**Kick-off memo: hydraulic log grapple with rotator**

Owners of mini excavators and small forestry cranes of 1 to 1.5 t want to sort and load firewood logs without leaving the seat. Our dealers ask for a two-jaw log grapple with its own rotator, ready to hang on the boom. We plan 500 a year. It sells in the middle of the market: cost matters, but a dropped log costs us more.

**What it must do**
- Lift 500 kg, with the log lying in the closed jaws.
- Open to 800 mm between the tips.
- Hold a single log firmly down to 120 mm diameter.
- Close completely within 2.5 s at 10 l/min.
- Turn without end in either direction, with 300 Nm at 170 bar and at about 30 rpm.
- Survive a log that snags: a pull along the log equal to the payload's weight.
- Last 200,000 grips, outdoors, in mud, rain and frost.

**What it must fit**
- The boom's swing link: a 25 mm pin between cheeks 50 mm apart.
- The carrier's oil: two double-acting circuits, 10 to 20 l/min at up to 170 bar, G1/4 connections. Closed valves on the carrier hold every position. There is no electrical supply.
- Some customers already own a one-tonne rotator, so the grapple must also accept its 39.5 mm shaft. That shaft has a 20 mm cross hole 19 mm from its end and oil ports 40 mm above the hole. Our own rotator uses the same connection.

**Limits**
- At most 1 m from the hanging pin to the lowest point that the jaws reach, or small booms cannot clear a trailer's side.
- At most 55 kg complete, so that two people can lift it and the carrier keeps its payload.

Owners grease and repair it themselves, with ordinary workshop tools. Processes and suppliers are open.

---

**What the brief asks of the structure**

The payload weighs 500 × 9.81 = 4.9 kN. Three cases size the grapple: the payload in shut jaws, a grip at full pressure with one jaw blocked by a stump, and 4.9 kN along the log.

**1. One cylinder floats between both jaws**

Two cylinders would need twice the seals and hoses. One cylinder anchored to the frame would push one jaw, and the other would get all its force through a link. I put a single cylinder between lever ears above the pivots, so it pushes both jaws with the same force.

- A 50 mm bore gives 1963 mm² × 17 N/mm² = 33.4 kN. With a 22 mm rod it pulls 26.9 kN.
- At 10 l/min it moves 85 mm/s, so the 172 mm stroke takes 2.0 s.
- The cylinder pin's lever about the pivot is 49 mm with the jaws fully open, 59 mm at best and 24 mm when shut. The payload in the throat, 267 mm from the pivot, then asks 4.9 × 267 / (2 × 24) = 27 kN.
- Fully out, with 527 mm between pins, a 22 mm bar buckles at about 85 kN.

**2. A crossed link keeps the jaws in step**

A floating cylinder alone lets one jaw close while the other stays open. Gear segments would fill with bark. A 15 mm plate link runs from the outer jaw's cylinder pin, above its pivot, to a pin below the inner jaw's pivot, so the jaws turn in opposite directions.

With one jaw blocked, the link carries up to 43 kN. A 12 mm plate would buckle at an estimated 55 kN, and that could drop a log. At 15 mm it takes 55 × (15/12)³ = 107 kN. The bosses at its ends stand only 2.5 mm proud of it, too little for a sound fillet, so they have bevel welds. The link lets the inner jaw lead slightly, so the blades pass instead of meeting edge to edge.

**3. The jaws cross, and thin logs meet a saddle**

Jaws that stop tip to tip leave a large hole in which a thin log rolls. The inner jaw is 222 mm wide and passes between the outer plates, which stand 240 mm apart inside. Both turn through about 100°. Shut, they press a log of about 100 mm against a saddle 30 mm below the walls' lower edge.

The plates are 8 mm wear steel, 450 HB. At the throat they are about 70 mm deep. A blocked jaw also takes the other jaw's moment through the link. Even the whole of that, about 2 × 33.4 kN × 59 mm = 3.9 kNm over two plates, would give only about 300 MPa there. Thicker structural steel would add mass and wear faster at the tips.

**4. Pivots are held on both sides**

A pin held only by the jaw plate would bend, and the 38 mm cross tube would take the whole cylinder force. Each pivot pin therefore runs from the jaw plate through a 60 mm sleeve into an ear. The sleeve has two greased bronze bushes. All pins are 25 mm 42CrMo4. The pivot pins are solid, and the others are drilled out to save mass.

**5. A folded frame, tied where the log pulls**

Two 5 mm S355 walls, each folded once by 38°, meet a 10 mm top plate. Walls alone would lean under a pull along the log. A closed 4 mm bulkhead ties them, with a window for cylinder and link, and a rib on each wall ties its two sleeves.

The socket takes the 39.5 mm shaft in a 40 mm bore. An M20 shoulder bolt carries load and torque: the motor's full 348 Nm across the shaft is 8.8 kN, or 28 MPa in its 19.95 mm shank.

**6. A balanced vane motor turns the load directly**

A gear motor with a slewing ring adds width and open teeth. A vane motor with one lobe would push its rotor sideways with 17 × 76 × 42 = 54 kN. Two opposite lobes cancel that force.

- The rotor is 76 mm across and the lobes have a 44 mm radius. The theoretical torque is 17 × 5.95 × 42 × 41 × 2 = 348 Nm.
- One turn takes 129 cm³, so 30 rpm needs 3.9 l/min plus leakage. The carrier's 10 to 20 l/min would whirl a log at 78 rpm or more, so each turning port has a flow regulator that lets 4.5 l/min in and all oil out. That gives 35 rpm without leakage and 30 rpm with 0.6 l/min of it, but costs some torque.
- The rotor has 0.03 mm of end clearance. A shim, ground to each unit, holds it 0.02 mm above the lower port face. The height of bearing and shim together is stamped on the lower housing's rim, and each spare bearing is sold with a shim ground to it.
- A 51108 thrust bearing carries the hanging load.
- Eight M8 bolts at 38 Nm clamp about 38 / (0.2 × 0.008) = 24 kN each, 190 kN together. Pressure over everything inside the face seals would push with 149 kN. About half of that is expected.

**7. Jaw oil passes through the rotor**

Hoses led past the rotator would wind up. Two grooves on the rotor's upper journal, between three rotary seals, feed two long drillings to the shaft ports. They are 10.5 mm, drilled from both ends and plugged, so no gun drill is needed. Below, two DN6 hoses loop at 65 mm radius to the cylinder and turn with the frame.

**How the pieces are made at 500 a year**

- **Plates** (jaws, ears, walls, link, ribs): laser-cut, with no press tools to pay off. Pin bores are reamed after welding, because weld heat moves them.
- **Sleeves, bosses, pins, round cylinder parts:** turned. Bush seats are bored after welding.
- **Rotator head and lower housing:** sand-cast ductile iron, which gives eye and port block in one piece with draft. Bores and port faces are machined.
- **Cam ring:** wear steel bought hard, so no quench distorts the milled track.
- **Rotor and vanes:** machined, hardened and ground.
- **Gland and piston:** turned from aluminium 7075.
- **Bought:** thrust bearing, bushes, seals, screws, nipples, adapters, flow regulators and hose ends.

**Order of assembly**

1. Weld frame and jaws. Ream the link pin's bores before the inner jaw's plates close off that line. Finish the other bores, paint, and press in the bushes.
2. Weld the port bosses to the barrel and hone it before the cap closes it.
3. Pin barrel and link to the outer jaw, and the rod, with gland and piston already on it, to the inner jaw.
4. Pass barrel and link through the bulkhead, enter the piston and screw in the gland. Fit the link pin, then the four flag pins.
5. Build the rotator upward from its lower housing. Slide each vane in with its springs pressed into it, then bolt the head on from below.
6. Lower the shaft into the socket, fit the cross bolt, screw the flow regulators into the head's two outer ports and connect the hoses.

For service, the jaws are shut, which brings the cylinder pins out from behind the walls. They then leave through holes in the jaws' heels. The link pin has a thread for a puller.

**Check against the brief**

| Target | Verdict |
|---|---|
| 500 kg in the jaws | Cylinder force met: 27 of 33.4 kN; the whole load path is to be tested |
| 800 mm opening | Met at nominal sizes: 805 mm. A cylinder 1 mm too long when shut takes 8 mm off, so its length is to be checked |
| 120 mm log | Met: about 100 mm |
| Closing in 2.5 s | Met: 2.0 s |
| Endless turning | Met: the motor has no stop, and the jaws' hoses turn with the frame |
| 300 Nm at 170 bar | To be tested: needs 86% of the theoretical torque, and more by what the regulators take |
| 30 rpm | To be tested: needs 3.9 of the regulators' 4.5 l/min, and leakage, which grows with the load, takes its share |
| Pull along the log | To be tested: estimate 170 MPa in the walls |
| 200,000 grips | To be tested: the weld from cross tube to jaw plate is estimated at 800,000 full-pressure grips |
| Outdoor use | To be tested |
| Link, ports and shaft | Met: 25 mm eye, 46.4 mm wide at the pin; G1/4; 40 mm socket |
| 1 m below the pin | Met: 860 mm |
| 55 kg | To be weighed: specified at 48 kg, which is the tally of the pieces without hoses and oil |
| Owner's service | Met for greasing and pins; the cylinder's seals need a pin spanner and a hook spanner, which must be supplied; the shim needs a grinder, so spare bearings come with one ground until both together have the height stamped on the rotator |
| Middle price | Not costed |

**Weak spots**

- The payload on one tip of the shut jaws would ask 4.9 × 432 / (2 × 24) = 44 kN, more than the cylinder gives. Logs belong in the throat. None can lie on a tip then: with the pivots 420 mm apart, each tip has passed the other jaw's pivot by 432 − 420 = 12 mm and stands behind that jaw's inner edge.
- With one jaw blocked, I estimate that cross tubes with 5 mm walls would see 900 MPa, and a drilled pivot pin up to 675 MPa. Both are below their steel's yield, about 1100 and 750 MPa, but leave little margin, and a break would drop the log. The tubes therefore have 8 mm walls: 900 × (1 − (28/38)⁴) / (1 − (22/38)⁴) = 715 MPa. The pivot pins are solid: 675 × (1 − (16/25)⁴) = 562 MPa. Welding softens the tubes beside their seams, so the yield left there must be measured on weld samples.
- The carrier's valves hold the jaws only while hoses and swivel seals are tight. If one fails, the log can drop. The cylinder's base port needs a pilot-operated check valve, which isn't in the model yet.
- The weld from tube to jaw plate goes on the inspection list.
- Trapped oil holds the rotator's angle. It leaks, so the angle can creep. How much does the buyer allow?
- The rotator hangs freely and is not built for pushing or prising.
- While it turns, the oil that the regulators hold back runs over the carrier's relief valve. At 20 l/min that heats the oil with 15.5 × 170 / 600 = 4.4 kW, so it suits short turns only. The brief sets no such limit: how long does the buyer turn at a stretch? For long turns, bypass regulators must return the spare oil at the load's pressure instead.

**What comes next**

Release waits for the check valve, for the weighing, the costing and the weld samples, for the tests in the table and for the buyer's answers on creep and turning time.

design.py (build123d, millimetres) builds the pieces and their assembly, and ends with product, the parts list, where each made piece names the folder of its shop programs. Its other words: bodies: what moves as one, the first standing still; joins: how the copies of a body hold; joints: a tree, each at 0 in the pose drawn; stops: copies that meet at the end of a range; loops: pins that close a linkage; followers: pushed along until they touch; springs: their two ends; cables: drawn only; order: each copy with the way it comes from, and how far; show: about six seconds of the product at work; stands: false if it is held, hung or bolted down; mounted: what a wall, door or bench holds; part_of: the larger machine; digs: goes into the ground; carries: the load of its use; yearly: how many are made in a year; spec: the ratings, loads, sizes and flows of such a product; drives: what moves each axis; tools: tool points with their payload. Part 1 of 3:

FILE: design.py
"""Hydraulic log grapple, 800 mm opening, with an endless vane rotator."""

from functools import cache
from math import acos, atan2, cos, degrees, dist, hypot, radians, sin, sqrt, tan

from build123d import *


# ---- Threads (diameter, pitch) and general sizes ----
M6, M8, M16, M20 = (6, 1), (8, 1.25), (16, 2), (20, 2.5)
G14 = (13.157, 1.337)  # G1/4 to ISO 228, at every oil port
G14_DRILL = 11.8
G14_TAP_L = 15.5  # leaves the 12 of full thread that ISO 1179-1 asks
OIL_WAY = 6  # bore of fittings and hoses
EDGE = 0.5  # broken edge
LEAD = 1  # lead-in of bores and pins
DRILL_POINT = 118

# ---- Pins and bushes ----
PIN_BORE = 25
PIN_D = PIN_BORE - 0.07  # e7 under its zinc, in H8
BUSH_SEAT, PIVOT_SEAT = 30, 28  # ISO 4379 bushes
BUSH_PRESS = 0.045  # s6 in H7
BUSH_L = 20
END_PLAY = 0.5  # a side
PIN_HOLLOW, PIN_FLOOR, PIN_HOLLOW_L = 16, 8, 120  # the cylinder's pins are drilled out from their hidden ends; the pivot pins are solid
PULLER_DRILL, PULLER_L = 14, 40  # M16 thread that draws the link pin, which no drift reaches

# ---- Jaws: x outward and y up from the pivot; a third number is the corner's radius ----
PIVOT_X, PIVOT_Z = 210, 418
PLATE_T = 8
OUTER_JAW_Y, INNER_JAW_Y = 128, 111  # half widths over the plates
OUTER_JAW = [(169, -PIVOT_Z), (203, -389), (256, -311), (287, -176, 245), (199, -39, 280), (43, 75, 165),
             (-48, 77, 35), (-82, -21, 45), (47, -64, 400), (197, -194, 195), (204, -329, 125), (164, -395)]
INNER_JAW = [(158, -PIVOT_Z), (197, -391), (245, -310), (278, -180, 255), (169, -12, 340), (38, 67, 175),
             (-51, 83, 35), (-77, -30, 40), (40, -81, 400), (178, -152, 190), (190, -337, 125), (155, -400)]
THROAT_AT = (198, -250)  # on the inner edge, where a log lies
TUBE_AT, TUBE_D, TUBE_WALL = (67, 21), 38, 8
TUBE_HOLE = TUBE_D + 0.4
LEVER_AT = (-29, 51)  # cylinder pin
ACCESS_D = 26  # hole in the heel; with the jaws closed that pin is driven out through it
LUG_AT = (19, -51)  # link pin of the inner jaw
EAR_TUBE_R, EAR_PIN_R = 27, 24
LUG_R = 21  # round the link pin and the pivot
EAR_THROAT, EAR_WAIST, LUG_WAIST = (-44, 7, -20), (42, -27, -25), (83, -47, -40)  # centres and radii of the ears' hollow edges
LINK_EAR_WAIST = (-7, -23, -50)  # it clears the sleeve
HUB_D = 35  # carries the pivot pin across the gap between the outer jaw and the wall
EAR_Y, THIRD_EAR_Y = 37, -66  # middle planes
BLADE_W, BLADE_T, BLADE_SET = 80, 4, 4  # set back from the corner above the tip
COLLAR_D, COLLAR_L, LOCK_HOLE, LOCK_SCREW_L = 35, 20, 6.6, 45
PIN_PROUD = 2
OUTER_COLLAR_TURN, INNER_COLLAR_TURN, LUG_COLLAR_TURN = 120, 95, 20
FLAG_T, FLAG_L, FLAG_R, FLAG_END_R, FLAG_HOLE = 5, 38, 21, 17, 9
OUTER_FLAG_TURN, INNER_FLAG_TURN = 66, 46
WASHER_D, WASHER_T, FLAG_SCREW_L = 24, 2, 16  # the screw's tip shows inside the jaw plate
TUBE_BEAD = 4  # leg of the fillet welds round the cross tubes, on both faces of each ear
PLATE_BEAD = (5, 7)  # legs on the plate and along the tube of the one weld that drives a jaw plate

# ---- Frame ----
WALL_Y, WALL_T = 102, 5  # outer face
WALL_FOOT, WALL_FOOT_X = -21, 150  # lower edge, from the pivot line
WALL_EAR_R = 32
WALL_BEND, WALL_BEND_R, WALL_SHOULDER_X = 38, 10, 187
TOP_L, TOP_W, TOP_T, TOP_Z = 107, 92, 10, 583
TOP_HOLE_D, TOP_HOLES = 6, (90, 42)
ROOF_LAP = 1  # the wall meets the top plate this far above its underside
ROOF_BEAD, SOCKET_BEAD = 6, 6  # heights of the welds along the top plate and round the socket
WEB_T = 4  # bulkhead, saddle and ribs come off the blades' plate
BULKHEAD_RIM, BULKHEAD_LINTEL, BULKHEAD_SILL, BULKHEAD_CLIP, WINDOW_R = 20, 18, 26, 4, 30  # a closed frame round cylinder and link
SADDLE_L, SADDLE_W, SADDLE_DROP = 120, 30, 30  # the jaws press the log against it, this far below the walls
RIB_W, RIB_RISE = 34, 9  # it ties the sleeves of one wall, this far above the pivots
RIB_END_W, RIB_FLARE, RIB_FLARE_R = 52, 40, 100  # it widens to the sleeves' length, beyond the link's sweep
RIB_SCALLOP, RIB_SCALLOP_AT = (60, 26), (50, 130)  # length and width of the slots that lighten its outer edge
SOCKET_D, SOCKET_H, SOCKET_BORE = 60, 48, 40  # takes the 39.5 mm rotator shaft
SPIGOT_D, SPIGOT_L, SPIGOT_HOLE = 50, 4, 50.4
CROSS_Z, CROSS_HOLE = 607, 20.03  # 20 F8 for the M20 cross bolt
SOCKET_FLATS, SOCKET_SEAT_D = 56, 35  # spot faces
BOLT_NECK_D, BOLT_NECK_L, BOLT_AF, BOLT_HEAD = 22, 20, 30, 12.5  # the neck keeps the head clear of the socket
BOLT_SHANK_D, BOLT_RELIEF_D, BOLT_THREAD_L = 19.95, 16.4, 21  # plain through socket and shaft
SPRING_WASHER_T, CROSS_NUT_H = 4, 18
SLEEVE_D, SLEEVE_L, SLEEVE_HOLE = 36, 60, 36.4  # from the jaw plate to the lever ear
SLEEVE_NIPPLE, SLEEVE_NIPPLE_TURN = 35, 235  # between the sleeve's two bushes
LABEL_L, LABEL_H, LABEL_T, LABEL_Z = 86, 42, 0.3, 460

# ---- Timing link: x and y from the outer jaw's cylinder pin ----
LINK_T, LINK_BOSS_D = 15, 42
LINK_ROOT, LINK_NECK = 34, 28  # widths at the two bosses
LINK_CREST = (-72, 15, 35)  # centre and radius of its arch
LINK_BELLY = (-64, -43, -50)

# ---- Cylinder, 50 x 22 x 172: stations from the base pin ----
BORE, BARREL_D, ROD_BORE, STROKE = 50, 58, 22, 172  # bore, rod and stroke
ROD_D = ROD_BORE - 0.08  # under its chrome
DRAWN_OUT = 7
EYE_D, EYE_END_D, EYE_W = 52, 36, 44  # crowned
SPACER_D, SPACER_BORE = 31, 25.3
LUG_T, LUG_H = 12, 36
CAP_AT, CAP_T, CAP_SPIGOT, CAP_SPIGOT_D = 51, 5, 4, 49.8
PORTS_AT = (73, 284)
BOSS_D, BOSS_TOP = 22, 47
PISTON_L, PISTON_D, PISTON_BOSS_D, PISTON_BOSS_L = 41, 49.5, 38, 15
PISTON_SCREW_AT, PISTON_SCREW_L = 9, 10
BAND_GROOVE, PISTON_GROOVE = (47, 18, 10), (39, 31, 4.2)  # root diameter, start, width; seal groove to ISO 7425-1
ROD_THREAD, ROD_THREAD_L, ROD_RELIEF = (16, 1.5), 24, (13.6, 3)
ROD_SEAT_L, ROD_SEAT_GROOVE = 13, (25.1, 34, 2.65)  # the rod's whole diameter enters the piston
ROD_PILOT_D, ROD_PILOT_HOLE, ROD_PILOT_L, WELD_PREP = 12, 12.2, 5, 3
GLAND_THREAD, GLAND_THREAD_L = (53, 1.5), 13
RELIEF_W, BARREL_RELIEF_D, GLAND_RELIEF_D = 3, 53.4, 50.6
GLAND_L, GLAND_FLANGE_D, GLAND_FLANGE_T = 49, 62, 6
GLAND_NOSE_D, GLAND_NOSE_L, GLAND_GROOVE = 36, 15, (46, 18, 3.15)
ROD_SEAL_GROOVE, WIPER_GROOVE, WIPER_LIP_D = (28, 25.5, 7.5), (30, 42, 4), 25
ROD_SEAL_L, BACKUP_T = 5.5, 1.5  # their groove leaves the seal's lips free
SPANNER_D, SPANNER_DEPTH, SPANNER_R = 5, 4, 24

# ---- Rotator ----
HEAD_TURN = 6
BODY_D, RECESS = 137, 2
RING_D, RING_H, RING_Z = 110, 42, 698
RING_PLAY, RING_EDGE = 0.03, 0.3  # the mean of g5 in H6, both ground: the ring centres the head on the housing
ROTOR_D, LOBE_R, RAMP_START, RAMP_FILLET = 76, 44, 23, 8  # 130 cm3 a turn
LAND_R = ROTOR_D / 2 + 0.05
FACE_PLAY, HEAD_PLAY = 0.02, 0.01  # under and over the rotor, which the load draws down
VANES, VANE_T, VANE_L, SLOT_ROOT = 6, 8, 16, 21.5  # the bearing's shaft washer shuts the slots' roots from below
VANE_PLAY = 0.05
LIP_R, TIP_GROOVE_W, TIP_GROOVE_DEPTH, BALANCE_D = 2, 2.5, 1.5, 2
SPRING_D, SPRING_WIRE, SPRING_FREE, SPRING_COILS, SPRING_PITCH = 4.7, 0.5, 24, 16, 22
POCKET_D, VANE_POCKET = 5, 11  # a spring can be pressed right into its vane
KIDNEY_R, KIDNEY_W, KIDNEY_SPAN, PORT_DEPTH = 41, 5, 30, 4
GALLERY_R, GALLERY_W = 47.5, 3
ROOT_FEED_R = 25  # a leg of each kidney leads its oil under the vane that is on the ramp
FACE_SEAL_R, FACE_SEAL_W, FACE_SEAL_DEPTH = 51.5, 2.5, 1.6
DOWEL_D, DOWEL_L, DOWEL_R, DOWEL_DEPTH = 6, 55, 44.5, 7.5
DOWEL_SEAT, DOWEL_HOLE, DOWEL_SLIP = 5.97, 6.2, 6.03  # in the housing, the cam ring and the head
BOLTS, BOLT_R, BOLT_HOLE, STATOR_BOLT_L = 8, 60.5, 8.5, 60
BOLT_SEAT_D, BOLT_SEAT_DEPTH = 13.5, 8
SHAFT_D, SHAFT_END, SHAFT_PORT, EYE_ABOVE = 39.5, 19, 40, 219.5  # one-tonne rotator; from the cross hole
SEAT_D, SEAT_X = 21, 16.5  # spot faces of the G1/4 ports, to ISO 1179
PORT_DRILL_L, PORT_TAP_L = 15.6, 13.5  # in the shaft, for a bottoming tap
JOURNAL_D, SWIVEL_D, SWIVEL_L, SWIVEL_DEPTH = 40, 36, 48, 66
RUNNING, SWIVEL_PLAY = 0.05, 0.09  # on the diameter
OIL_GROOVES, OIL_GROOVE_D, OIL_GROOVE_W = (37, 27), 30, 4.5  # heights over the cam ring
SWIVEL_SEALS, SWIVEL_SEAL_D, SWIVEL_SEAL_W = (42, 32, 22), 31.1, 2.2
DRILLING_D, DRILLING_R, DRILLING_L = 10.5, 7.5, 100  # drilled from both ends and plugged instead of gun-drilled
PLUG_THREAD, PLUG_L, PLUG_TAP_L, PLUG_PROUD = (12, 1.5), 10, 13, 2
PLUG_WELL_D, PLUG_WELL_L = 12.5, 34  # the lower plugs sit between the cross hole and the ports
FEED_D, ROTOR_FEED_D = 5, 4
BEARING_D, BEARING_H, SHOULDER_R = 60, 13, 0.6  # 51108; its room is not drained, so that the oil in it balances the oil over the rotor
BEARING_RELIEF_D, BEARING_RELIEF_L = 61, 9  # round the washer that turns
SHIM_T = 1  # ground to suit each rotator's measured stack, so that the rotor hangs its face play over the port face; the height of bearing and shim is stamped on the housing's rim
HOUSING_FLANGE, HOUSING_H, CONE_TOP_D, CONE_FOOT_D = 14, 38, 96, 60  # the cone stiffens the port face
SHAFT_SEAL_GROOVE, SHAFT_WIPER_GROOVE, SHAFT_LIP_D = (47.5, -28, 3.2), (48, -35, 4), 43

# ---- Rotator head: heights over the cam ring, ports toward -x ----
HEAD_FLANGE, PAD_R, PAD_H, DRAFT = 13, 54, 1, 1.5
HANG_BORE, HANG_W, HANG_R, HANG_FOOT = 25, 46.4, 30, 37  # eye for a 25 mm swing-link pin
HANG_GROOVE_DEPTH, HANG_GROOVE_W, HANG_GROOVE_FLANK = 6, 18, 5
BLOCK = [(30, 38.5), (-38, 52, 5), (-50, 29, 5)]  # half of the port block's plan
BLOCK_TOP, BLOCK_FLAT, BLOCK_EAVES, BLOCK_RIDGE_R, BLOCK_EDGE_R = 56, 21, 44, 10, 3
GUSSET_X, GUSSET_TOP, GUSSET_W = 48, 48, 24
CAST_FILLET, BLEND = 3, 2
GRIP_PORT = (-47.5, 17, 43, 0)  # seat's x, y and z, and its slant
TURN_PORT = (-42, 39, 31, 28)
HEAD_PORT_DRILL_L = 18
RISER_AT = 17  # depth at which the turning ports pass over a kidney pocket
FEED_START = 5.5  # depth at which the swivel feeds cross the ports' axes, so that the drill passes the ports' mouths
VENT_AT, VENT_DIP, VENT_L = (0, 33, 51.5), 15, 18  # from the shoulder to the room over the swivel
VENT_D, VENT_SEAT, VENT_PLUG_L, VENT_PLUG_AT = 4, 3.97, 4, 3
HEAD_NIPPLE_Z = 76
HEAD_NIPPLE_TAP_L, HEAD_NIPPLE_DRILL_L = 8, 22  # the drill runs on into the eye's bore
HEAD_LABEL_W, HEAD_LABEL_H, HEAD_LABEL_Z = 15, 32, 72
RIVET_D, RIVET_L, RIVET_SEAT, RIVET_HOLE, RIVET_PITCH = 2, 4, 1.97, 2.2, 27
GUARD_SCREW_L, GUARD_BUSH_D, GUARD_BUSH_L = 20, 12, 8  # they take a hose guard

# ---- Fittings and hoses ----
HEX_AF, BONDED_T, STUD_L, NOSE_L = 19, 2, 12, 11
SHORT_ADAPTER_L, LONG_ADAPTER_L, ADAPTER_HEX_L = 7, 59, 11
REGULATOR_L = 45  # it takes an adapter's place in each turning port
CONE_SEAT_D, CONE_SEAT_L = 10.4, 3  # 60 degree sealing cone to ISO 8434-6
CAP_L = 14
ELBOW_RISE, ELBOW_REACH = 14, 21
ELBOW_NECK_D, ELBOW_NECK_L = 11.3, 3.5  # adjustable stud to ISO 1179-3, with O-ring and retaining ring
ELBOW_TURN = 15  # the coupled hoses pass beside the eyes' grease nipples
HOSE_D, HOSE_END_L, FERRULE_L, HOSE_GRIP = 14.5, 54, 31, 22
BENT_END_REACH, BENT_END_R, BENT_END_TURN = 32, 14, 50
HOSE_LOOP_X, HOSE_LOOP_Y, HOSE_LOOP_R, HOSE_LOOP_TILT = 260, 30, 65, 20

# ---- Worked out from the sizes above ----
PIN_X, PIN_Z = PIVOT_X + LEVER_AT[0], PIVOT_Z + LEVER_AT[1]
LUG_X, LUG_Z = -PIVOT_X - LUG_AT[0], PIVOT_Z + LUG_AT[1]
LINK_END = (LUG_X - PIN_X, LUG_Z - PIN_Z)
LINK_Y = (THIRD_EAR_Y - EAR_Y) / 2
COLLAR_Y = EAR_Y + (PLATE_T + COLLAR_L) / 2
LOCK_AT = COLLAR_L / 2 + PIN_PROUD
SHORT_PIN_L = COLLAR_Y + LOCK_AT + EAR_Y + PLATE_T / 2 + PIN_PROUD
LONG_PIN_L = SHORT_PIN_L - THIRD_EAR_Y - EAR_Y
LINK_PIN_L = LONG_PIN_L - 2 * EAR_Y
HUB_L = OUTER_JAW_Y - INNER_JAW_Y
SLEEVE_Y = INNER_JAW_Y - PLATE_T - END_PLAY  # outer end
INNER_PIN_L = LEAD + FLAG_T + INNER_JAW_Y - EAR_Y + PLATE_T / 2 + LEAD
OUTER_PIN_L = INNER_PIN_L + HUB_L
BOLT_THREAD_AT = BOLT_NECK_L + SOCKET_FLATS + SPRING_WASHER_T
BOLT_L = BOLT_THREAD_AT + BOLT_THREAD_L
SPACER_L = EAR_Y - (PLATE_T + EYE_W) / 2 - END_PLAY
ROOF_RUN = WALL_Y - TOP_W / 2 - WALL_T - WALL_BEND_R * (1 - cos(radians(WALL_BEND)))
ROOF_L = ROOF_RUN / sin(radians(WALL_BEND))
SKIRT_H = TOP_Z - TOP_T + ROOF_LAP - PIVOT_Z - ROOF_L * cos(radians(WALL_BEND)) - WALL_BEND_R * sin(radians(WALL_BEND))
RIB_Y, SADDLE_Z = WALL_Y - WALL_T, PIVOT_Z + WALL_FOOT - SADDLE_DROP
BARREL_AT = CAP_AT + CAP_T
PISTON_AT = BARREL_AT + CAP_SPIGOT + DRAWN_OUT
GLAND_AT = BARREL_AT + CAP_SPIGOT + PISTON_L + STROKE
BARREL_L = GLAND_AT + GLAND_L - GLAND_FLANGE_T - BARREL_AT
BACKUP_AT = GLAND_AT + sum(ROD_SEAL_GROOVE[1:]) - BACKUP_T
ROD_NECK_L = ROD_THREAD_L + ROD_RELIEF[1]
ROD_AT = PISTON_AT + PISTON_L - ROD_SEAT_L - ROD_NECK_L
ROD_L = 2 * PIN_X - EYE_D / 2 + EDGE - ROD_AT
HEAD_Z = RING_Z + RING_H
HANG_Z = CROSS_Z + EYE_ABOVE - HEAD_Z
PAD_Z = HEAD_FLANGE + PAD_H
ROTOR_H = RING_H - FACE_PLAY - HEAD_PLAY
ROTOR_Z = RING_Z + FACE_PLAY
ROTOR_CROSS = CROSS_Z - ROTOR_Z
ROTOR_TOP = RING_H + SWIVEL_L
BEARING_DEPTH = BEARING_H + SHIM_T - FACE_PLAY
VANE_TURNS = [HEAD_TURN + 360 / VANES * k for k in range(VANES)]
DRILLING_TURNS = [HEAD_TURN + 180 / VANES + half for half in (180, 0)]
LIP_Y = (VANE_T - VANE_PLAY) / 2 - LIP_R
LAND_TIP, LOBE_TIP = [sqrt((track - LIP_R)**2 - LIP_Y**2) + LIP_R for track in (LAND_R, LOBE_R)]  # with both lips on the track
VANE_TIPS = [LOBE_TIP if k % (VANES // 2) else LAND_TIP for k in range(VANES)]
SPRING_HEIGHTS = [(ROTOR_H - SPRING_PITCH) / 2, (ROTOR_H + SPRING_PITCH) / 2]
UP = (Align.CENTER, Align.CENTER, Align.MIN)
DOWN = (Align.CENTER, Align.CENTER, Align.MAX)


# ---- Sketches and places that several pieces use ----
def polar(radius, angle):
    return radius * cos(radians(angle)), radius * sin(radians(angle))


def rounded_outline(corners):
    """A polygon of (x, y) or (x, y, radius) corners."""
    with BuildSketch() as outline:
        points = [corner[:2] for corner in corners]
        with BuildLine():
            Polyline(*points, close=True)
        make_face()
        for x, y, radius in (corner for corner in corners if len(corner) == 3):
            fillet(outline.vertices().sort_by_distance((x, y))[0], radius)
    return outline.sketch


def tangent_points(a, b):
    """Where a belt that runs anticlockwise leaves circle a and meets circle b, each (x, y, radius)."""
    normal = degrees(atan2(b[1] - a[1], b[0] - a[0]) - acos((a[2] - b[2]) / dist(a[:2], b[:2])))
    return [(x + polar(r, normal)[0], y + polar(r, normal)[1]) for x, y, r in (a, b)]


def belted(*circles):
    """The area inside a belt round circles (x, y, radius), listed anticlockwise; radius 0 is a corner, and a negative one a hollow."""
    runs = [tangent_points(a, b) for a, b in zip(circles, circles[1:] + circles[:1])]
    with BuildSketch() as area:
        with BuildLine():
            for before, run, circle in zip(runs[-1:] + runs, runs, circles):
                if circle[2]:
                    TangentArc(before[1], run[0], tangent=Vector(before[1]) - Vector(before[0]))
                Line(*run)
        make_face()
    return area.sketch


def half_section(points):
    """The section of a turned piece from (diameter, z) points, to be revolved about Z."""
    with BuildSketch(Plane.XZ) as section:
        with BuildLine():
            Polyline(*[(d / 2, z) for d, z in points], close=True)
        make_face()
    return section.sketch


def groove(root_d, start, width, face_d):
    """The section of a groove between two diameters."""
    return half_section([(root_d, start), (face_d, start), (face_d, start + width), (root_d, start + width)])


def drilled(at, along, d, depth, thread=None, thread_depth=0):
    """The room that a drill leaves, with its point, and a thread at its major diameter."""
    point = d / 2 / tan(radians(DRILL_POINT / 2))
    mouth = [(thread, 0), (thread, thread_depth), (d, thread_depth)] if thread else [(d, 0)]
    with BuildPart() as room:
        revolve(half_section([(0, 0), *mouth, (d, depth), (0, depth + point)]), Axis.Z)
    return Plane(at, z_dir=along) * room.part


def rims(part, *diameters):
    """The round edges of these diameters on the two end faces."""
    levels = part.edges().filter_by(GeomType.CIRCLE).filter_by(Plane.XY).group_by(Axis.Z)
    return [edge for edge in levels[0] + levels[-1] if any(abs(2 * edge.radius - d) < 0.001 for d in diameters)]


def ring(outside, bore, length, edge=0.0):
    """A plain ring standing on z = 0."""
    with BuildPart() as piece:
        Cylinder(outside / 2, length, align=UP)
        Cylinder(bore / 2, length, align=UP, mode=Mode.SUBTRACT)
        if edge:
            chamfer(rims(piece, outside, bore), edge)
    return piece.part


def hexagon(across_flats, start, length):
    """A hexagon with turned corners."""
    corners = across_flats / cos(radians(30))
    bevel = (corners - across_flats) / 2 * tan(radians(30))
    end = start + length
    with BuildPart() as piece:
        with BuildSketch(Plane.XY.offset(start)):
            RegularPolygon(across_flats / 2, 6, major_radius=False)
        extrude(amount=length)
        revolve(half_section([(0, start), (across_flats - 0.2, start), (corners + 0.2, start + bevel), (corners + 0.2, end - bevel),
                              (across_flats - 0.2, end), (0, end)]), Axis.Z, mode=Mode.INTERSECT)
    return piece.part


# ---- Frame ----
def wall_skirt():
    """The upright part of a side wall, from the pivot line."""
    end = belted((WALL_FOOT_X, WALL_FOOT, 0), (PIVOT_X, 0, WALL_EAR_R), (WALL_SHOULDER_X, SKIRT_H, 0), (0, SKIRT_H, 0), (0, WALL_FOOT, 0))
    with BuildSketch() as skirt:
        add(end)
        mirror(about=Plane.YZ)
        with Locations((-PIVOT_X, 0), (PIVOT_X, 0)):
            Circle(SLEEVE_HOLE / 2, mode=Mode.SUBTRACT)
    return skirt.sketch


def wall_roof():
    """The sloping part of a side wall, from the end of the bend."""
    return rounded_outline([(-WALL_SHOULDER_X, 0), (WALL_SHOULDER_X, 0), (TOP_L / 2, ROOF_L), (-TOP_L / 2, ROOF_L)])


def make_side_wall():
    bend_axis = Axis((0, SKIRT_H, WALL_T + WALL_BEND_R), (1, 0, 0))
    with BuildPart() as wall:
        extrude(wall_skirt(), WALL_T, dir=(0, 0, 1))
        revolve(wall.faces().sort_by(Axis.Y)[-1], bend_axis, WALL_BEND)
        roof = wall_roof().moved(Pos(0, SKIRT_H)).rotate(bend_axis, WALL_BEND)
        extrude(roof, WALL_T, dir=(0, *polar(1, 90 + WALL_BEND)))
    return wall.part


def make_top_plate():
    with BuildPart() as plate:
        Box(TOP_L, TOP_W, TOP_T, align=UP)
        Hole(SPIGOT_HOLE / 2)
        with GridLocations(*TOP_HOLES, 2, 2):
            Hole(TOP_HOLE_D / 2)
    return plate.part


def mirrored_outline(half):
    return rounded_outline([*half, *[(-x, *rest) for x, *rest in reversed(half)]])


def make_bulkhead():
    """It hangs under y = 0, between the inner faces of the walls, and ends on the saddle."""
    flare, top = tan(radians(WALL_BEND)), TOP_Z - TOP_T
    roof = lambda depth: TOP_W / 2 + (ROOF_LAP + depth) * flare
    eaves, keel = ROOF_LAP - (RIB_Y - TOP_W / 2) / flare, SADDLE_Z + WEB_T - top
    jamb = RIB_Y - BULKHEAD_RIM
    with BuildPart() as web:
        with BuildSketch():
            add(mirrored_outline([(SADDLE_L / 2, keel), (RIB_Y, PIVOT_Z + WALL_FOOT - 2 * LEAD - top), (RIB_Y, eaves, WALL_BEND_R),
                                  (roof(BULKHEAD_CLIP), -BULKHEAD_CLIP), (TOP_W / 2 - BULKHEAD_CLIP, 0)]))
            add(mirrored_outline([(jamb, keel + BULKHEAD_SILL, WINDOW_R), (jamb, eaves - BULKHEAD_RIM * tan(radians(WALL_BEND / 2)), WINDOW_R),
                                  (roof(BULKHEAD_LINTEL) - BULKHEAD_RIM / cos(radians(WALL_BEND)), -BULKHEAD_LINTEL, WINDOW_R)]), mode=Mode.SUBTRACT)
        extrude(amount=WEB_T / 2, both=True)
    return web.part


def make_saddle():
    with BuildPart() as saddle:
        with BuildSketch():
            RectangleRounded(SADDLE_W, SADDLE_L, 2 * WEB_T)
        extrude(amount=WEB_T)
    return saddle.part


def make_wall_rib():
    """Its edge at y = 0 lies on the wall, its ends on the sleeves, and its notch takes the bulkhead."""
    end = PIVOT_X - sqrt((SLEEVE_D / 2)**2 - RIB_RISE**2)
    with BuildPart() as rib:
        with BuildSketch():
            add(mirrored_outline([(end, 0), (end, RIB_END_W), (end - RIB_FLARE, RIB_W, RIB_FLARE_R)]))
            Rectangle(WEB_T + 0.4, 2 * BULKHEAD_RIM, mode=Mode.SUBTRACT)
            with Locations(*[(side * x, 0) for side in (-1, 1) for x in RIB_SCALLOP_AT]):
                SlotOverall(*RIB_SCALLOP, mode=Mode.SUBTRACT)
        extrude(amount=WEB_T)
    return rib.part


def make_socket():
    with BuildPart() as socket:
        Cylinder(SOCKET_D / 2, SOCKET_H, align=UP)
        Cylinder(SPIGOT_D / 2, SPIGOT_L, align=DOWN)
        Hole(SOCKET_BORE / 2)
        chamfer(rims(socket, SOCKET_D, SPIGOT_D, SOCKET_BORE), LEAD)
        with Locations(*[Plane((side * SOCKET_D / 2, 0, CROSS_Z - TOP_Z), z_dir=(side, 0, 0)) for side in (-1, 1)]):
            CounterBoreHole(CROSS_HOLE / 2, SOCKET_SEAT_D / 2, (SOCKET_D - SOCKET_FLATS) / 2, SOCKET_D / 2)
    return socket.part


def make_cross_bolt():
    """A shoulder bolt: its head stands on z = 0, and its thread begins outside the socket."""
    relief = SPRING_WASHER_T - BOLT_THREAD_AT
    with BuildPart() as bolt:
        revolve(half_section([(0, 0), (BOLT_NECK_D, 0), (BOLT_NECK_D, -BOLT_NECK_L), (BOLT_SHANK_D, -BOLT_NECK_L), (BOLT_SHANK_D, relief),
                              (BOLT_RELIEF_D, relief), (BOLT_RELIEF_D, -BOLT_THREAD_AT), (M20[0], -BOLT_THREAD_AT), (M20[0], -BOLT_L), (0, -BOLT_L)]), Axis.Z)
        chamfer(rims(bolt, M20[0]), 1.5 * LEAD)
        add(hexagon(BOLT_AF, 0, BOLT_HEAD))
    return bolt.part


def make_pivot_sleeve():
    with BuildPart() as sleeve:
        add(ring(SLEEVE_D, PIVOT_SEAT, SLEEVE_L, EDGE))
        with Locations(Plane((0, 0, SLEEVE_NIPPLE), z_dir=(1, 0, 0))):
            Cylinder(M6[0] / 2, SLEEVE_D, align=UP, mode=Mode.SUBTRACT)
    return sleeve.part


def foil(length, height):
    with BuildPart() as label:
        with BuildSketch():
            RectangleRounded(length, height, 2)
        extrude(amount=LABEL_T)
    return label.part


def make_rating_plate():
    return foil(LABEL_L, LABEL_H)


def make_rotator_plate():
    with BuildPart() as label:
        add(foil(HEAD_LABEL_W, HEAD_LABEL_H))
        with GridLocations(0, RIVET_PITCH, 1, 2):
            Hole(RIVET_HOLE / 2)
    return label.part


# ---- Jaws ----
def jaw_plate(corners, flag_turn):
    with BuildPart() as plate:
        extrude(rounded_outline(corners), PLATE_T / 2, both=True)
        Hole(PIN_BORE / 2)
        with Locations(TUBE_AT):
            Hole(TUBE_HOLE / 2)
        with Locations(LEVER_AT):
            Hole(ACCESS_D / 2)
        with Locations(polar(FLAG_L, flag_turn)):
            Hole(M8[0] / 2)
    return plate.part


def make_outer_jaw_plate():
    return jaw_plate(OUTER_JAW, OUTER_FLAG_TURN)


def make_inner_jaw_plate():
    return jaw_plate(INNER_JAW, INNER_FLAG_TURN)


def make_pivot_hub():
    with BuildPart() as hub:
        Cylinder(HUB_D / 2, HUB_L)
        Hole(PIN_BORE / 2)
        chamfer(rims(hub, HUB_D, PIN_BORE), EDGE)
    return hub.part


def cross_tube(half_width):
    with BuildPart() as tube:
        Cylinder(TUBE_D / 2, 2 * half_width)
        Hole(TUBE_D / 2 - TUBE_WALL)
    return tube.part


def make_outer_tube():
    return cross_tube(OUTER_JAW_Y)


def make_inner_tube():
    return cross_tube(INNER_JAW_Y)


def blade(half_width):
    with BuildPart() as flat:
        Box(BLADE_W, 2 * (half_width - PLATE_T), BLADE_T, align=(Align.MIN, Align.CENTER, Align.MIN))
    return flat.part


def make_outer_blade():
    return blade(OUTER_JAW_Y)


def make_inner_blade():
    return blade(INNER_JAW_Y)


def ear(*outline):
    """A plate on the cross tube, round pins and hollows (x, y, radius)."""
    with BuildPart() as plate:
        extrude(belted((*TUBE_AT, EAR_TUBE_R), *outline), PLATE_T / 2, both=True)
        with Locations(TUBE_AT):
            Hole(TUBE_HOLE / 2)
        with Locations(*[(x, y) for x, y, radius in outline if radius > 0]):
            Hole(PIN_BORE / 2)
    return plate.part


def make_lever_ear():
    """It bears on the pivot pin, so that pin and sleeve share the cylinder's force with the cross tube."""
    return ear((*LEVER_AT, EAR_PIN_R), EAR_THROAT, (0, 0, LUG_R), EAR_WAIST)


def make_link_ear():
    return ear((*LEVER_AT, EAR_PIN_R), LINK_EAR_WAIST)


def make_link_lug():
    return ear((*LUG_AT, LUG_R), LUG_WAIST)


def make_crank_ear():
    with BuildPart() as crank:
        add(ear((*LEVER_AT, EAR_PIN_R), (*LUG_AT, LUG_R), LUG_WAIST))
        Hole(PIN_BORE / 2)
    return crank.part


def make_pin_collar():
    with BuildPart() as collar:
        Cylinder(COLLAR_D / 2, COLLAR_L)
        Hole(PIN_BORE / 2)
        chamfer(rims(collar, COLLAR_D, PIN_BORE), EDGE)
        with Locations(Plane.YZ):
            Hole(LOCK_HOLE / 2)
    return collar.part


def make_timing_link():
    """Its ends are notched for the bosses, and its arch passes over the outer jaw's sleeve when the jaws are closed."""
    with BuildPart() as link:
        with BuildSketch():
            add(belted((0, 0, LINK_ROOT / 2), LINK_CREST, (*LINK_END, LINK_NECK / 2), LINK_BELLY))
            with Locations((0, 0), LINK_END):
                Circle(LINK_BOSS_D / 2, mode=Mode.SUBTRACT)
        extrude(amount=LINK_T / 2, both=True)
    return link.part


def make_link_boss():
    return ring(LINK_BOSS_D, BUSH_SEAT, BUSH_L, EDGE)


# ---- Pins ----
def plain_pin(length):
    with BuildPart() as pin:
        Cylinder(PIN_D / 2, length, align=UP)
        chamfer(rims(pin, PIN_D), LEAD)
    return pin.part


def hollow_depth(length):
    return min(length - PIN_FLOOR, PIN_HOLLOW_L)


def make_outer_pivot_pin():
    return plain_pin(OUTER_PIN_L)


def make_inner_pivot_pin():
    return plain_pin(INNER_PIN_L)


def make_pin_flag():
    with BuildPart() as flag:
        extrude(belted((0, 0, FLAG_R), (FLAG_L, 0, FLAG_END_R)), FLAG_T, dir=(0, 0, 1))
        Hole(SPACER_BORE / 2)
        with Locations((FLAG_L, 0)):
            Hole(FLAG_HOLE / 2)
    return flag.part


def locked_pin(length, hollow=PIN_HOLLOW, puller=None):
    with BuildPart() as pin:
        add(plain_pin(length))
        add(drilled((0, 0, 0), (0, 0, 1), hollow, hollow_depth(length), puller, PULLER_L), mode=Mode.SUBTRACT)
        with Locations(Plane((0, 0, LOCK_AT), z_dir=(1, 0, 0))):
            Hole(LOCK_HOLE / 2)
    return pin.part


def make_base_pin():
    return locked_pin(LONG_PIN_L)


def make_rod_pin():
    return locked_pin(SHORT_PIN_L)


def make_link_pin():
    return locked_pin(LINK_PIN_L, PULLER_DRILL, M16[0])


def make_spacer():
    return ring(SPACER_D, SPACER_BORE, SPACER_L, EDGE)


# ---- Cylinder: z runs from the base toward the rod, x is up ----
def make_barrel():
    thread_d, pitch = GLAND_THREAD
    relief = BARREL_L - GLAND_THREAD_L - RELIEF_W
    with BuildPart() as barrel:
        add(ring(BARREL_D, BORE, BARREL_L))
        chamfer(rims(barrel, BARREL_D), EDGE)
        # gland thread, its relief, and the cone that leads the seals in
        revolve(half_section([(0, BARREL_L), (thread_d, BARREL_L), (thread_d, relief + RELIEF_W), (BARREL_RELIEF_D, relief + RELIEF_W),
                              (BARREL_RELIEF_D, relief), (thread_d - pitch, relief), (BORE, relief - RELIEF_W), (0, relief - RELIEF_W)]),
                Axis.Z, mode=Mode.SUBTRACT)
        with Locations(*[Plane((0, 0, at - BARREL_AT), z_dir=(1, 0, 0)) for at in PORTS_AT]):
            Cylinder(OIL_WAY / 2, BARREL_D, align=UP, mode=Mode.SUBTRACT)
    return barrel.part


def make_base_cap():
    with BuildPart() as cap:
        Cylinder(BARREL_D / 2, CAP_T, align=UP)
        Cylinder(CAP_SPIGOT_D / 2, CAP_T + CAP_SPIGOT, align=UP)
        chamfer(rims(cap, BARREL_D, CAP_SPIGOT_D), LEAD)
    return cap.part


def make_base_lug():
    with BuildPart() as lug:
        with BuildSketch():
            Rectangle(CAP_AT, LUG_H, align=(Align.MIN, Align.CENTER))
            Circle(EYE_D / 2, mode=Mode.SUBTRACT)
        extrude(amount=LUG_T / 2, both=True)
    return lug.part


def make_port_boss():
    with BuildPart() as boss:
        Cylinder(BOSS_D / 2, BOSS_TOP, align=UP)
        chamfer(boss.edges().sort_by(Axis.Z)[-1], EDGE)
        with Locations((0, 0, BOSS_TOP)):
            CounterBoreHole(G14_DRILL / 2, G14[0] / 2, G14_TAP_L)
        Cylinder(BARREL_D / 2, 2 * BOSS_D, rotation=(90, 0, 0), mode=Mode.SUBTRACT)
    return boss.part


def cylinder_eye(pilot):
    with BuildPart() as eye:
        with BuildSketch(Plane.XZ):
            with BuildLine():
                crown = ThreePointArc((EYE_END_D / 2, -EYE_W / 2), (EYE_D / 2, 0), (EYE_END_D / 2, EYE_W / 2))
                Polyline(crown @ 1, (BUSH_SEAT / 2, EYE_W / 2), (BUSH_SEAT / 2, -EYE_W / 2), crown @ 0)
            make_face()
        revolve(axis=Axis.Z)
        chamfer(rims(eye, BUSH_SEAT), EDGE)
        with Locations(Plane.ZX):
            Cylinder(M6[0] / 2, EYE_D, align=UP, mode=Mode.SUBTRACT)
        if pilot:
            with Locations(Plane.YZ):
                Cylinder(pilot / 2, EYE_D, align=UP, mode=Mode.SUBTRACT)
    return eye.part


def make_base_eye():
    return cylinder_eye(0)


def make_rod_eye():
    return cylinder_eye(ROD_PILOT_HOLE)


def make_rod():
    thread_d, pitch = ROD_THREAD
    with BuildPart() as rod:
        revolve(half_section([(0, 0), (thread_d, 0), (thread_d, ROD_NECK_L),
                              (ROD_D - 2 * LEAD, ROD_NECK_L), (ROD_D, ROD_NECK_L + 3 * LEAD), (ROD_D, ROD_L - WELD_PREP),
                              (ROD_D - 2 * WELD_PREP, ROD_L), (ROD_PILOT_D, ROD_L), (ROD_PILOT_D, ROD_L + ROD_PILOT_L), (0, ROD_L + ROD_PILOT_L)]), Axis.Z)
        chamfer(rims(rod, thread_d), pitch)
        chamfer(rims(rod, ROD_PILOT_D), EDGE)
        revolve(groove(ROD_RELIEF[0], ROD_THREAD_L, ROD_RELIEF[1], ROD_D), Axis.Z, mode=Mode.SUBTRACT)
    return rod.part


def make_piston():
    with BuildPart() as piston:
        Cylinder(PISTON_BOSS_D / 2, PISTON_L, align=UP)
        with Locations((0, 0, PISTON_BOSS_L)):
            Cylinder(PISTON_D / 2, PISTON_L - PISTON_BOSS_L, align=UP)
        Hole(ROD_THREAD[0] / 2)
        with Locations((0, 0, PISTON_L)):
            Hole(ROD_BORE / 2, ROD_SEAT_L)
        chamfer(rims(piston, PISTON_BOSS_D, PISTON_D, ROD_BORE), LEAD)
        revolve(groove(*ROD_SEAT_GROOVE, 0), Axis.Z, mode=Mode.SUBTRACT)
        for seat in (BAND_GROOVE, PISTON_GROOVE):
            revolve(groove(*seat, BORE), Axis.Z, mode=Mode.SUBTRACT)
        # set screw and, opposite, the hole for a hook spanner
        with Locations(Plane((0, 0, PISTON_SCREW_AT), z_dir=(1, 0, 0))):
            Cylinder(M6[0] / 2, PISTON_BOSS_D, align=UP, mode=Mode.SUBTRACT)
            Cylinder(SPANNER_D / 2, PISTON_BOSS_D, align=DOWN, mode=Mode.SUBTRACT)
    return piston.part


def make_gland():
    thread_d = GLAND_THREAD[0]
    flange, land_d = GLAND_L - GLAND_FLANGE_T, BORE - RUNNING
    thread = flange - GLAND_THREAD_L
    with BuildPart() as gland:
        revolve(half_section([(0, 0), (GLAND_NOSE_D, 0), (GLAND_NOSE_D, GLAND_NOSE_L), (land_d - 2 * EDGE, GLAND_NOSE_L), (land_d, GLAND_NOSE_L + LEAD),
                              (land_d, thread), (thread_d - 2 * LEAD, thread), (thread_d, thread + LEAD), (thread_d, flange),
                              (GLAND_FLANGE_D, flange), (GLAND_FLANGE_D, GLAND_L), (0, GLAND_L)]), Axis.Z)
        Hole(ROD_BORE / 2)
        chamfer(rims(gland, GLAND_NOSE_D, GLAND_FLANGE_D), LEAD)
        chamfer(rims(gland, ROD_BORE)[0], EDGE)
        revolve(groove(*GLAND_GROOVE, BORE), Axis.Z, mode=Mode.SUBTRACT)
        revolve(groove(GLAND_RELIEF_D, flange - RELIEF_W, RELIEF_W, BARREL_D), Axis.Z, mode=Mode.SUBTRACT)
        for seat in (ROD_SEAL_GROOVE, WIPER_GROOVE):
            revolve(groove(*seat, 0), Axis.Z, mode=Mode.SUBTRACT)
        with Locations((0, 0, GLAND_L)):
            Hole(WIPER_LIP_D / 2, GLAND_L - WIPER_GROOVE[1])
        for angle in range(0, 360, 90):
            add(drilled((*polar(SPANNER_R, angle), GLAND_L), (0, 0, -1), SPANNER_D, SPANNER_DEPTH), mode=Mode.SUBTRACT)
    return gland.part


# ---- Rotator ----
RAMPS = (45, 135, 225, 315)
BOLT_ANGLES = [360 / BOLTS * (k + 0.5) for k in range(BOLTS)]
GUARD_ANGLES = [90, 270]
HEAD_GALLERY, HOUSING_GALLERY = (-135, 45), (-45, 135)  # each joins two opposite ramps
DOWEL_AT = (-DOWEL_R, 0)


def cam_bore():
    """Two lands on the x axis, two lobes on the y axis, and a tangent ramp between each pair."""
    ramp_end = RAMP_START + degrees(acos(LAND_R / LOBE_R))
    with BuildSketch() as bore:
        with BuildLine():
            for turn in (0, 180):
                CenterArc((0, 0), LAND_R, turn - RAMP_START, 2 * RAMP_START)
                Line(polar(LAND_R, turn + RAMP_START), polar(LOBE_R, turn + ramp_end))
                CenterArc((0, 0), LOBE_R, turn + ramp_end, 180 - 2 * ramp_end)
                Line(polar(LOBE_R, turn + 180 - ramp_end), polar(LAND_R, turn + 180 - RAMP_START))
        make_face()
        fillet([corner for corner in bore.vertices() if hypot(corner.X, corner.Y) > LOBE_R - 0.01], RAMP_FILLET)
    return bore.sketch


def porting(gallery):
    """Four kidney pockets at the ramps, and the gallery that joins two of them."""
    start, end = gallery
    with BuildSketch() as ports:
        for angle in RAMPS:
            SlotArc(Edge.make_circle(KIDNEY_R, start_angle=angle - KIDNEY_SPAN / 2, end_angle=angle + KIDNEY_SPAN / 2), KIDNEY_W)
        SlotArc(Edge.make_circle(GALLERY_R, start_angle=start, end_angle=end), GALLERY_W)
        for angle in gallery:
            with Locations(polar((KIDNEY_R + GALLERY_R) / 2, angle)):
                Rectangle(GALLERY_R - KIDNEY_R, GALLERY_W, rotation=angle)
    return ports.sketch


def face_seal_groove(start):
    return groove(2 * FACE_SEAL_R - FACE_SEAL_W, start, FACE_SEAL_DEPTH, 2 * FACE_SEAL_R + FACE_SEAL_W)


def make_cam_ring():
    with BuildPart() as cam:
        Cylinder((RING_D - RING_PLAY) / 2, RING_H, align=UP)
        chamfer(cam.edges().filter_by(GeomType.CIRCLE), RING_EDGE)
        extrude(cam_bore(), RING_H, dir=(0, 0, 1), mode=Mode.SUBTRACT)
        with Locations(DOWEL_AT):
            Hole(DOWEL_HOLE / 2)
    return cam.part

HOUSING_UNDERSIDE = [(CONE_FOOT_D, -HOUSING_H), (CONE_TOP_D, -HOUSING_FLANGE), (BODY_D - 2 * EDGE, -HOUSING_FLANGE), (BODY_D, EDGE - HOUSING_FLANGE)]
HOUSING_BORE = [(RING_D + 2 * RING_EDGE, RECESS), (RING_D, RECESS - RING_EDGE), (RING_D, 0), (BEARING_RELIEF_D + 2 * EDGE, 0), (BEARING_RELIEF_D, -EDGE),
                (BEARING_RELIEF_D, -BEARING_RELIEF_L), (BEARING_D, -BEARING_RELIEF_L - EDGE), (BEARING_D, -BEARING_DEPTH),
                (JOURNAL_D + 2 * EDGE, -BEARING_DEPTH), (JOURNAL_D, -BEARING_DEPTH - EDGE), (JOURNAL_D, SHAFT_WIPER_GROOVE[1])]
HEAD_BORE = [(RING_D + 2 * RING_EDGE, -RECESS), (RING_D, RING_EDGE - RECESS), (RING_D, 0), (SWIVEL_D + 2 * LEAD, 0), (SWIVEL_D, LEAD), (SWIVEL_D, SWIVEL_DEPTH)]


def make_lower_housing():
    with BuildPart() as housing:
        revolve(half_section([*HOUSING_UNDERSIDE, (BODY_D, RECESS - LEAD), (BODY_D - 2 * LEAD, RECESS), *HOUSING_BORE,
                              (SHAFT_LIP_D, SHAFT_WIPER_GROOVE[1]), (SHAFT_LIP_D, -HOUSING_H)]), Axis.Z)
        for seat in (SHAFT_SEAL_GROOVE, SHAFT_WIPER_GROOVE):
            revolve(groove(*seat, 0), Axis.Z, mode=Mode.SUBTRACT)
        revolve(face_seal_groove(-FACE_SEAL_DEPTH), Axis.Z, mode=Mode.SUBTRACT)
        extrude(porting(HOUSING_GALLERY), PORT_DEPTH, dir=(0, 0, -1), mode=Mode.SUBTRACT)
        add(drilled((*DOWEL_AT, 0), (0, 0, -1), DOWEL_SEAT, DOWEL_DEPTH), mode=Mode.SUBTRACT)
        with Locations(*[polar(BOLT_R, angle) for angle in BOLT_ANGLES]):
            Hole(BOLT_HOLE / 2)
            with Locations((0, 0, -HOUSING_FLANGE)):
                Cylinder(BOLT_SEAT_D / 2, BOLT_SEAT_DEPTH, align=UP, mode=Mode.SUBTRACT)
    return housing.part


HANG_LEG = tangent_points((HANG_FOOT, HEAD_FLANGE, 0), (0, HANG_Z, HANG_R))  # (y, z) of the eye's sloping edge
HANG_SLOPE = degrees(atan2(HANG_LEG[1][1] - HANG_Z, HANG_LEG[1][0]))


def hang_outline(x, inset):
    """The hanging eye seen along its pin, drawn in at its rim."""
    foot = HANG_FOOT - inset / cos(radians(HANG_SLOPE))
    return Plane.YZ.offset(x) * belted((foot, HEAD_FLANGE, 0), (0, HANG_Z, HANG_R - inset), (-foot, HEAD_FLANGE, 0))


def on_hang_groove(side, z):
    """The floor of the eye's groove at this height, with z pointing out of it."""
    y = (HANG_R - HANG_GROOVE_DEPTH - (z - HANG_Z) * sin(radians(HANG_SLOPE))) / cos(radians(HANG_SLOPE))
    out_y, out_z = polar(1, HANG_SLOPE)
    return Plane((0, side * y, z), x_dir=(1, 0, 0), z_dir=(0, side * out_y, out_z))


def cheek(side):
    """A side face of the eye, which leans in by a degree of draft."""
    return Plane((side * HANG_W / 2, 0, HANG_Z), z_dir=(side, 0, tan(radians(1))))


def hanging_eye():
    """Two cheeks with a groove between them; the one at +x is flush with the port block."""
    floor, mouth = HANG_GROOVE_W / 2, HANG_GROOVE_W / 2 + HANG_GROOVE_FLANK
    stations = [(-HANG_W, 0), (-mouth, 0), (-floor, HANG_GROOVE_DEPTH), (floor, HANG_GROOVE_DEPTH), (mouth, 0), (HANG_W, 0)]
    with BuildPart() as eye:
        loft([hang_outline(*station) for station in stations], ruled=True)
        for side in (-1, 1):
            split(bisect_by=cheek(side), keep=Keep.BOTTOM)
        round_the_eye = eye.edges().filter_by(lambda edge: edge.bounding_box().size.Z > HANG_R / 2)
        fillet(round_the_eye.filter_by_position(Axis.X, -HANG_W, mouth + 1), CAST_FILLET)
    return eye.part


def block_plan():
    return rounded_outline([*BLOCK, *[(x, -y, *radius) for x, y, *radius in reversed(BLOCK)]])


def port_block():
    side = BLOCK[1][1] + 1
    roof = [(side, 0), (side, BLOCK_EAVES), (BLOCK_FLAT, BLOCK_TOP, BLOCK_RIDGE_R)]
    with BuildPart() as block:
        with BuildSketch(Plane.XY.offset(HEAD_FLANGE)):
            Polygon(*[corner[:2] for corner in BLOCK], *[(x, -y) for x, y, *_ in reversed(BLOCK)], align=None)
        extrude(amount=BLOCK_TOP, taper=DRAFT)
        fillet([edge for edge in block.edges() if edge.center().X < 0 and edge.bounding_box().size.Z > 1], BLOCK[1][2])
        extrude(Plane.YZ * rounded_outline([*roof, *[(-y, *rest) for y, *rest in reversed(roof)]]), BODY_D, both=True, mode=Mode.INTERSECT)
        eaves = [edge for edge in block.edges(Select.NEW) if edge.center().X < HANG_W / 2 and (edge.center().X < BLOCK[1][0] or abs(edge.center().Y) > HANG_FOOT)]
        fillet(eaves, BLOCK_EDGE_R)
    return block.part


def gusset():
    with BuildPart() as rib:
        with BuildSketch(Plane.XY.offset(HEAD_FLANGE)):
            Rectangle(GUSSET_X + 2, GUSSET_W, align=(Align.MIN, Align.CENTER))
        extrude(amount=GUSSET_TOP, taper=DRAFT)
        split(bisect_by=Plane((GUSSET_X, 0, PAD_Z), z_dir=(GUSSET_TOP - PAD_Z, 0, GUSSET_X - HANG_W / 2)), keep=Keep.BOTTOM)
        fillet(rib.edges().sort_by(SortBy.LENGTH).filter_by(lambda edge: edge.bounding_box().size.Z > 1 and edge.center().X > HANG_W / 2), CAST_FILLET)
    return rib.part


@cache
def head_crown():
    """The top of the head, which stays as cast, on the flange."""
    with BuildPart() as crown:
        add(port_block())
        split(bisect_by=cheek(1), keep=Keep.BOTTOM)
        add(hanging_eye())
        fillet(crown.edges(Select.NEW).filter_by_position(Axis.Z, BLOCK_EAVES, BLOCK_TOP + 1).filter_by_position(Axis.X, -HANG_W, HANG_W / 2), BLEND)
        flank = crown.faces().filter_by(GeomType.PLANE).sort_by(Axis.X)[-1]
        fillet(flank.edges().filter_by_position(Axis.Z, PAD_Z, 2 * HANG_Z), BLEND - 0.2)
        add(gusset())
        fillet(crown.edges(Select.NEW).filter_by_position(Axis.Z, PAD_Z, GUSSET_TOP + 1), BLEND)
        Cylinder(BODY_D / 2, PAD_Z, align=UP)
        fillet(crown.edges(Select.NEW).filter_by_position(Axis.Z, PAD_Z - 0.1, PAD_Z + 0.1), CAST_FILLET)
        with BuildSketch(Plane.XY.offset(HEAD_FLANGE)):
            Circle(BODY_D)
            Circle(PAD_R, mode=Mode.SUBTRACT)
            add(offset(block_plan(), CAST_FILLET + 1, mode=Mode.PRIVATE), mode=Mode.SUBTRACT)
        extrude(amount=PAD_H, mode=Mode.SUBTRACT)
    return crown.part


def head_port(port, side):
    """The seat of a port, with z pointing out of it."""
    x, y, z, slant = port
    return Plane((x, side * y, z), x_dir=(0, 0, 1), z_dir=(*polar(1, 180 - side * slant), 0))


HEAD_PORTS = [head_port(TURN_PORT, -1), head_port(GRIP_PORT, -1), head_port(GRIP_PORT, 1), head_port(TURN_PORT, 1)]
HEAD_NIPPLE = on_hang_groove(-1, HEAD_NIPPLE_Z)
VENT = Plane(VENT_AT, x_dir=(1, 0, 0), z_dir=(0, *polar(1, VENT_DIP)))
RIVET_SEATS = [on_hang_groove(1, HEAD_LABEL_Z).location * place for place in GridLocations(0, RIVET_PITCH, 1, 2)]


def head_feeds():
    """(start, direction, depth) of the drillings from the ports to the kidney pockets and the swivel."""
    feeds = []
    for port in (HEAD_PORTS[0], HEAD_PORTS[3]):
        corner = port.origin - port.z_dir * RISER_AT
        feeds.append((Vector(corner.X, corner.Y, 0), Vector(0, 0, 1), corner.Z))
    for port, height in zip(HEAD_PORTS[1:3], OIL_GROOVES):
        start = port.origin - port.z_dir * FEED_START
        way = Vector(*polar(SWIVEL_D / 2, 180 - 50 * port.origin.Y / GRIP_PORT[1]), height) - start
        feeds.append((start, way.normalized(), way.length + FEED_D / 2))
    return feeds


def make_head():
    with BuildPart() as head:
        Cylinder(BODY_D / 2, RECESS, align=DOWN)
        chamfer(head.edges().sort_by(Axis.Z)[0], LEAD)
        add(head_crown())
        revolve(half_section([(0, -RECESS), *HEAD_BORE, (0, SWIVEL_DEPTH)]), Axis.Z, mode=Mode.SUBTRACT)
        revolve(face_seal_groove(0), Axis.Z, mode=Mode.SUBTRACT)
        with BuildSketch():
            add(porting(HEAD_GALLERY))
            with PolarLocations((ROOT_FEED_R + KIDNEY_R - LEAD) / 2, len(RAMPS), RAMPS[0]):
                SlotCenterToCenter(KIDNEY_R - ROOT_FEED_R - LEAD, KIDNEY_W)
        extrude(amount=PORT_DEPTH, mode=Mode.SUBTRACT)
        add(drilled((*DOWEL_AT, 0), (0, 0, 1), DOWEL_SLIP, DOWEL_DEPTH), mode=Mode.SUBTRACT)
        with Locations(*[(*polar(BOLT_R, angle), -RECESS) for angle in BOLT_ANGLES + GUARD_ANGLES]):
            Cylinder(M8[0] / 2, RECESS + PAD_Z + BLEND, align=UP, mode=Mode.SUBTRACT)
        with Locations(Plane((0, 0, HANG_Z), z_dir=(1, 0, 0))):
            Hole(HANG_BORE / 2)
        add(drilled(HEAD_NIPPLE.origin, -HEAD_NIPPLE.z_dir, M6[0] - M6[1], HEAD_NIPPLE_DRILL_L, M6[0], HEAD_NIPPLE_TAP_L), mode=Mode.SUBTRACT)
        for port in HEAD_PORTS:
            with Locations(port):
                Cylinder(SEAT_D / 2, 5, align=UP, mode=Mode.SUBTRACT)
            add(drilled(port.origin, -port.z_dir, G14_DRILL, HEAD_PORT_DRILL_L, G14[0], G14_TAP_L), mode=Mode.SUBTRACT)
        for start, way, depth in head_feeds():
            add(drilled(start, way, FEED_D, depth), mode=Mode.SUBTRACT)
        add(drilled(VENT.origin + VENT.z_dir * VENT_D, -VENT.z_dir, VENT_SEAT, VENT_D + VENT_L), mode=Mode.SUBTRACT)
        for seat in RIVET_SEATS:
            add(drilled(seat.position, -Plane(seat).z_dir, RIVET_SEAT, RIVET_L + LEAD), mode=Mode.SUBTRACT)
    return head.part


def rotor_drillings():
    """(start, direction, diameter, depth, thread, its depth) of the two oil ways, midway between vanes, and of their feeds from the swivel grooves."""
    ways = []
    for angle, height in zip(DRILLING_TURNS, OIL_GROOVES):
        top, bottom = (*polar(DRILLING_R, angle), ROTOR_TOP), (*polar(DRILLING_R, angle), ROTOR_END)
        ways += [((*polar(OIL_GROOVE_D / 2, angle), RING_H + height), (*polar(-1, angle), 0), ROTOR_FEED_D, OIL_GROOVE_D / 2 - DRILLING_R, None, 0),
                 (top, (0, 0, -1), DRILLING_D, DRILLING_L, PLUG_THREAD[0], PLUG_TAP_L - PLUG_PROUD),
                 (bottom, (0, 0, 1), DRILLING_D, DRILLING_L, PLUG_THREAD[0], PLUG_WELL_L + PLUG_TAP_L),
                 (bottom, (0, 0, 1), PLUG_WELL_D, PLUG_WELL_L, None, 0)]
    return ways


def swivel_grooves(heights, root_d, width):
    return [(root_d, RING_H + height - width / 2, width) for height in heights]


ROTOR_END = ROTOR_CROSS - SHAFT_END
ROTOR_GROUND = [(JOURNAL_D - RUNNING, -HOUSING_H), (JOURNAL_D - RUNNING, -BEARING_H - LEAD), (JOURNAL_D, -BEARING_H), (JOURNAL_D, 0), (ROTOR_D, 0),
                (ROTOR_D, ROTOR_H), (SWIVEL_D - SWIVEL_PLAY, ROTOR_H), (SWIVEL_D - SWIVEL_PLAY, ROTOR_TOP)]  # journal, bearing seat, body and swivel
OIL_SEATS, SEAL_SEATS = swivel_grooves(OIL_GROOVES, OIL_GROOVE_D, OIL_GROOVE_W), swivel_grooves(SWIVEL_SEALS, SWIVEL_SEAL_D, SWIVEL_SEAL_W)


def make_rotor():
    with BuildPart() as rotor:
        revolve(half_section([(0, ROTOR_END), (SHAFT_D, ROTOR_END), (SHAFT_D, -HOUSING_H - LEAD), *ROTOR_GROUND, (0, ROTOR_TOP)]), Axis.Z)
        chamfer(rims(rotor, SHAFT_D, SWIVEL_D - SWIVEL_PLAY), LEAD)
        fillet(rotor.edges().filter_by(GeomType.CIRCLE).filter_by_position(Axis.Z, -EDGE, ROTOR_H + EDGE).sort_by(SortBy.RADIUS)[:2], SHOULDER_R)
        for seat in OIL_SEATS + SEAL_SEATS:
            revolve(groove(*seat, SWIVEL_D), Axis.Z, mode=Mode.SUBTRACT)
        with BuildSketch():
            with PolarLocations(SLOT_ROOT, VANES, HEAD_TURN):
                RectangleRounded(ROTOR_D / 2, VANE_T, EDGE, align=(Align.MIN, Align.CENTER))
        extrude(amount=ROTOR_H, mode=Mode.SUBTRACT)
        with Locations(Plane((0, 0, ROTOR_CROSS), z_dir=(1, 0, 0))):
            Hole(CROSS_HOLE / 2)
        for side in (-1, 1):
            with Locations(Plane((side * SEAT_X, 0, ROTOR_CROSS + SHAFT_PORT), z_dir=(side, 0, 0))):
                Cylinder(SEAT_D / 2, 5, align=UP, mode=Mode.SUBTRACT)
                Cylinder(G14[0] / 2, PORT_TAP_L, align=DOWN, mode=Mode.SUBTRACT)
                Cylinder(G14_DRILL / 2, PORT_DRILL_L, align=DOWN, mode=Mode.SUBTRACT)
        for way in rotor_drillings():
            add(drilled(*way), mode=Mode.SUBTRACT)
    return rotor.part


def make_vane():
    """Its tip is at the origin and points along +x. Two holes lead the oil between its two lips under its root, so that pressure cannot push it in."""
    with BuildPart() as vane:
        with BuildSketch() as section:
            Rectangle(VANE_L, VANE_T - VANE_PLAY, align=(Align.MAX, Align.CENTER))
            fillet(section.vertices().group_by(Axis.X)[-1], LIP_R)
            Rectangle(2 * TIP_GROOVE_DEPTH, TIP_GROOVE_W, mode=Mode.SUBTRACT)
        extrude(amount=ROTOR_H)
        for z in SPRING_HEIGHTS:
            add(drilled((-VANE_L, 0, z), (1, 0, 0), POCKET_D, VANE_POCKET), mode=Mode.SUBTRACT)
            add(drilled((-VANE_L, 0, z), (1, 0, 0), BALANCE_D, VANE_L), mode=Mode.SUBTRACT)
    return vane.part


def spring_length(tip):
    return tip - VANE_L + VANE_POCKET - SLOT_ROOT
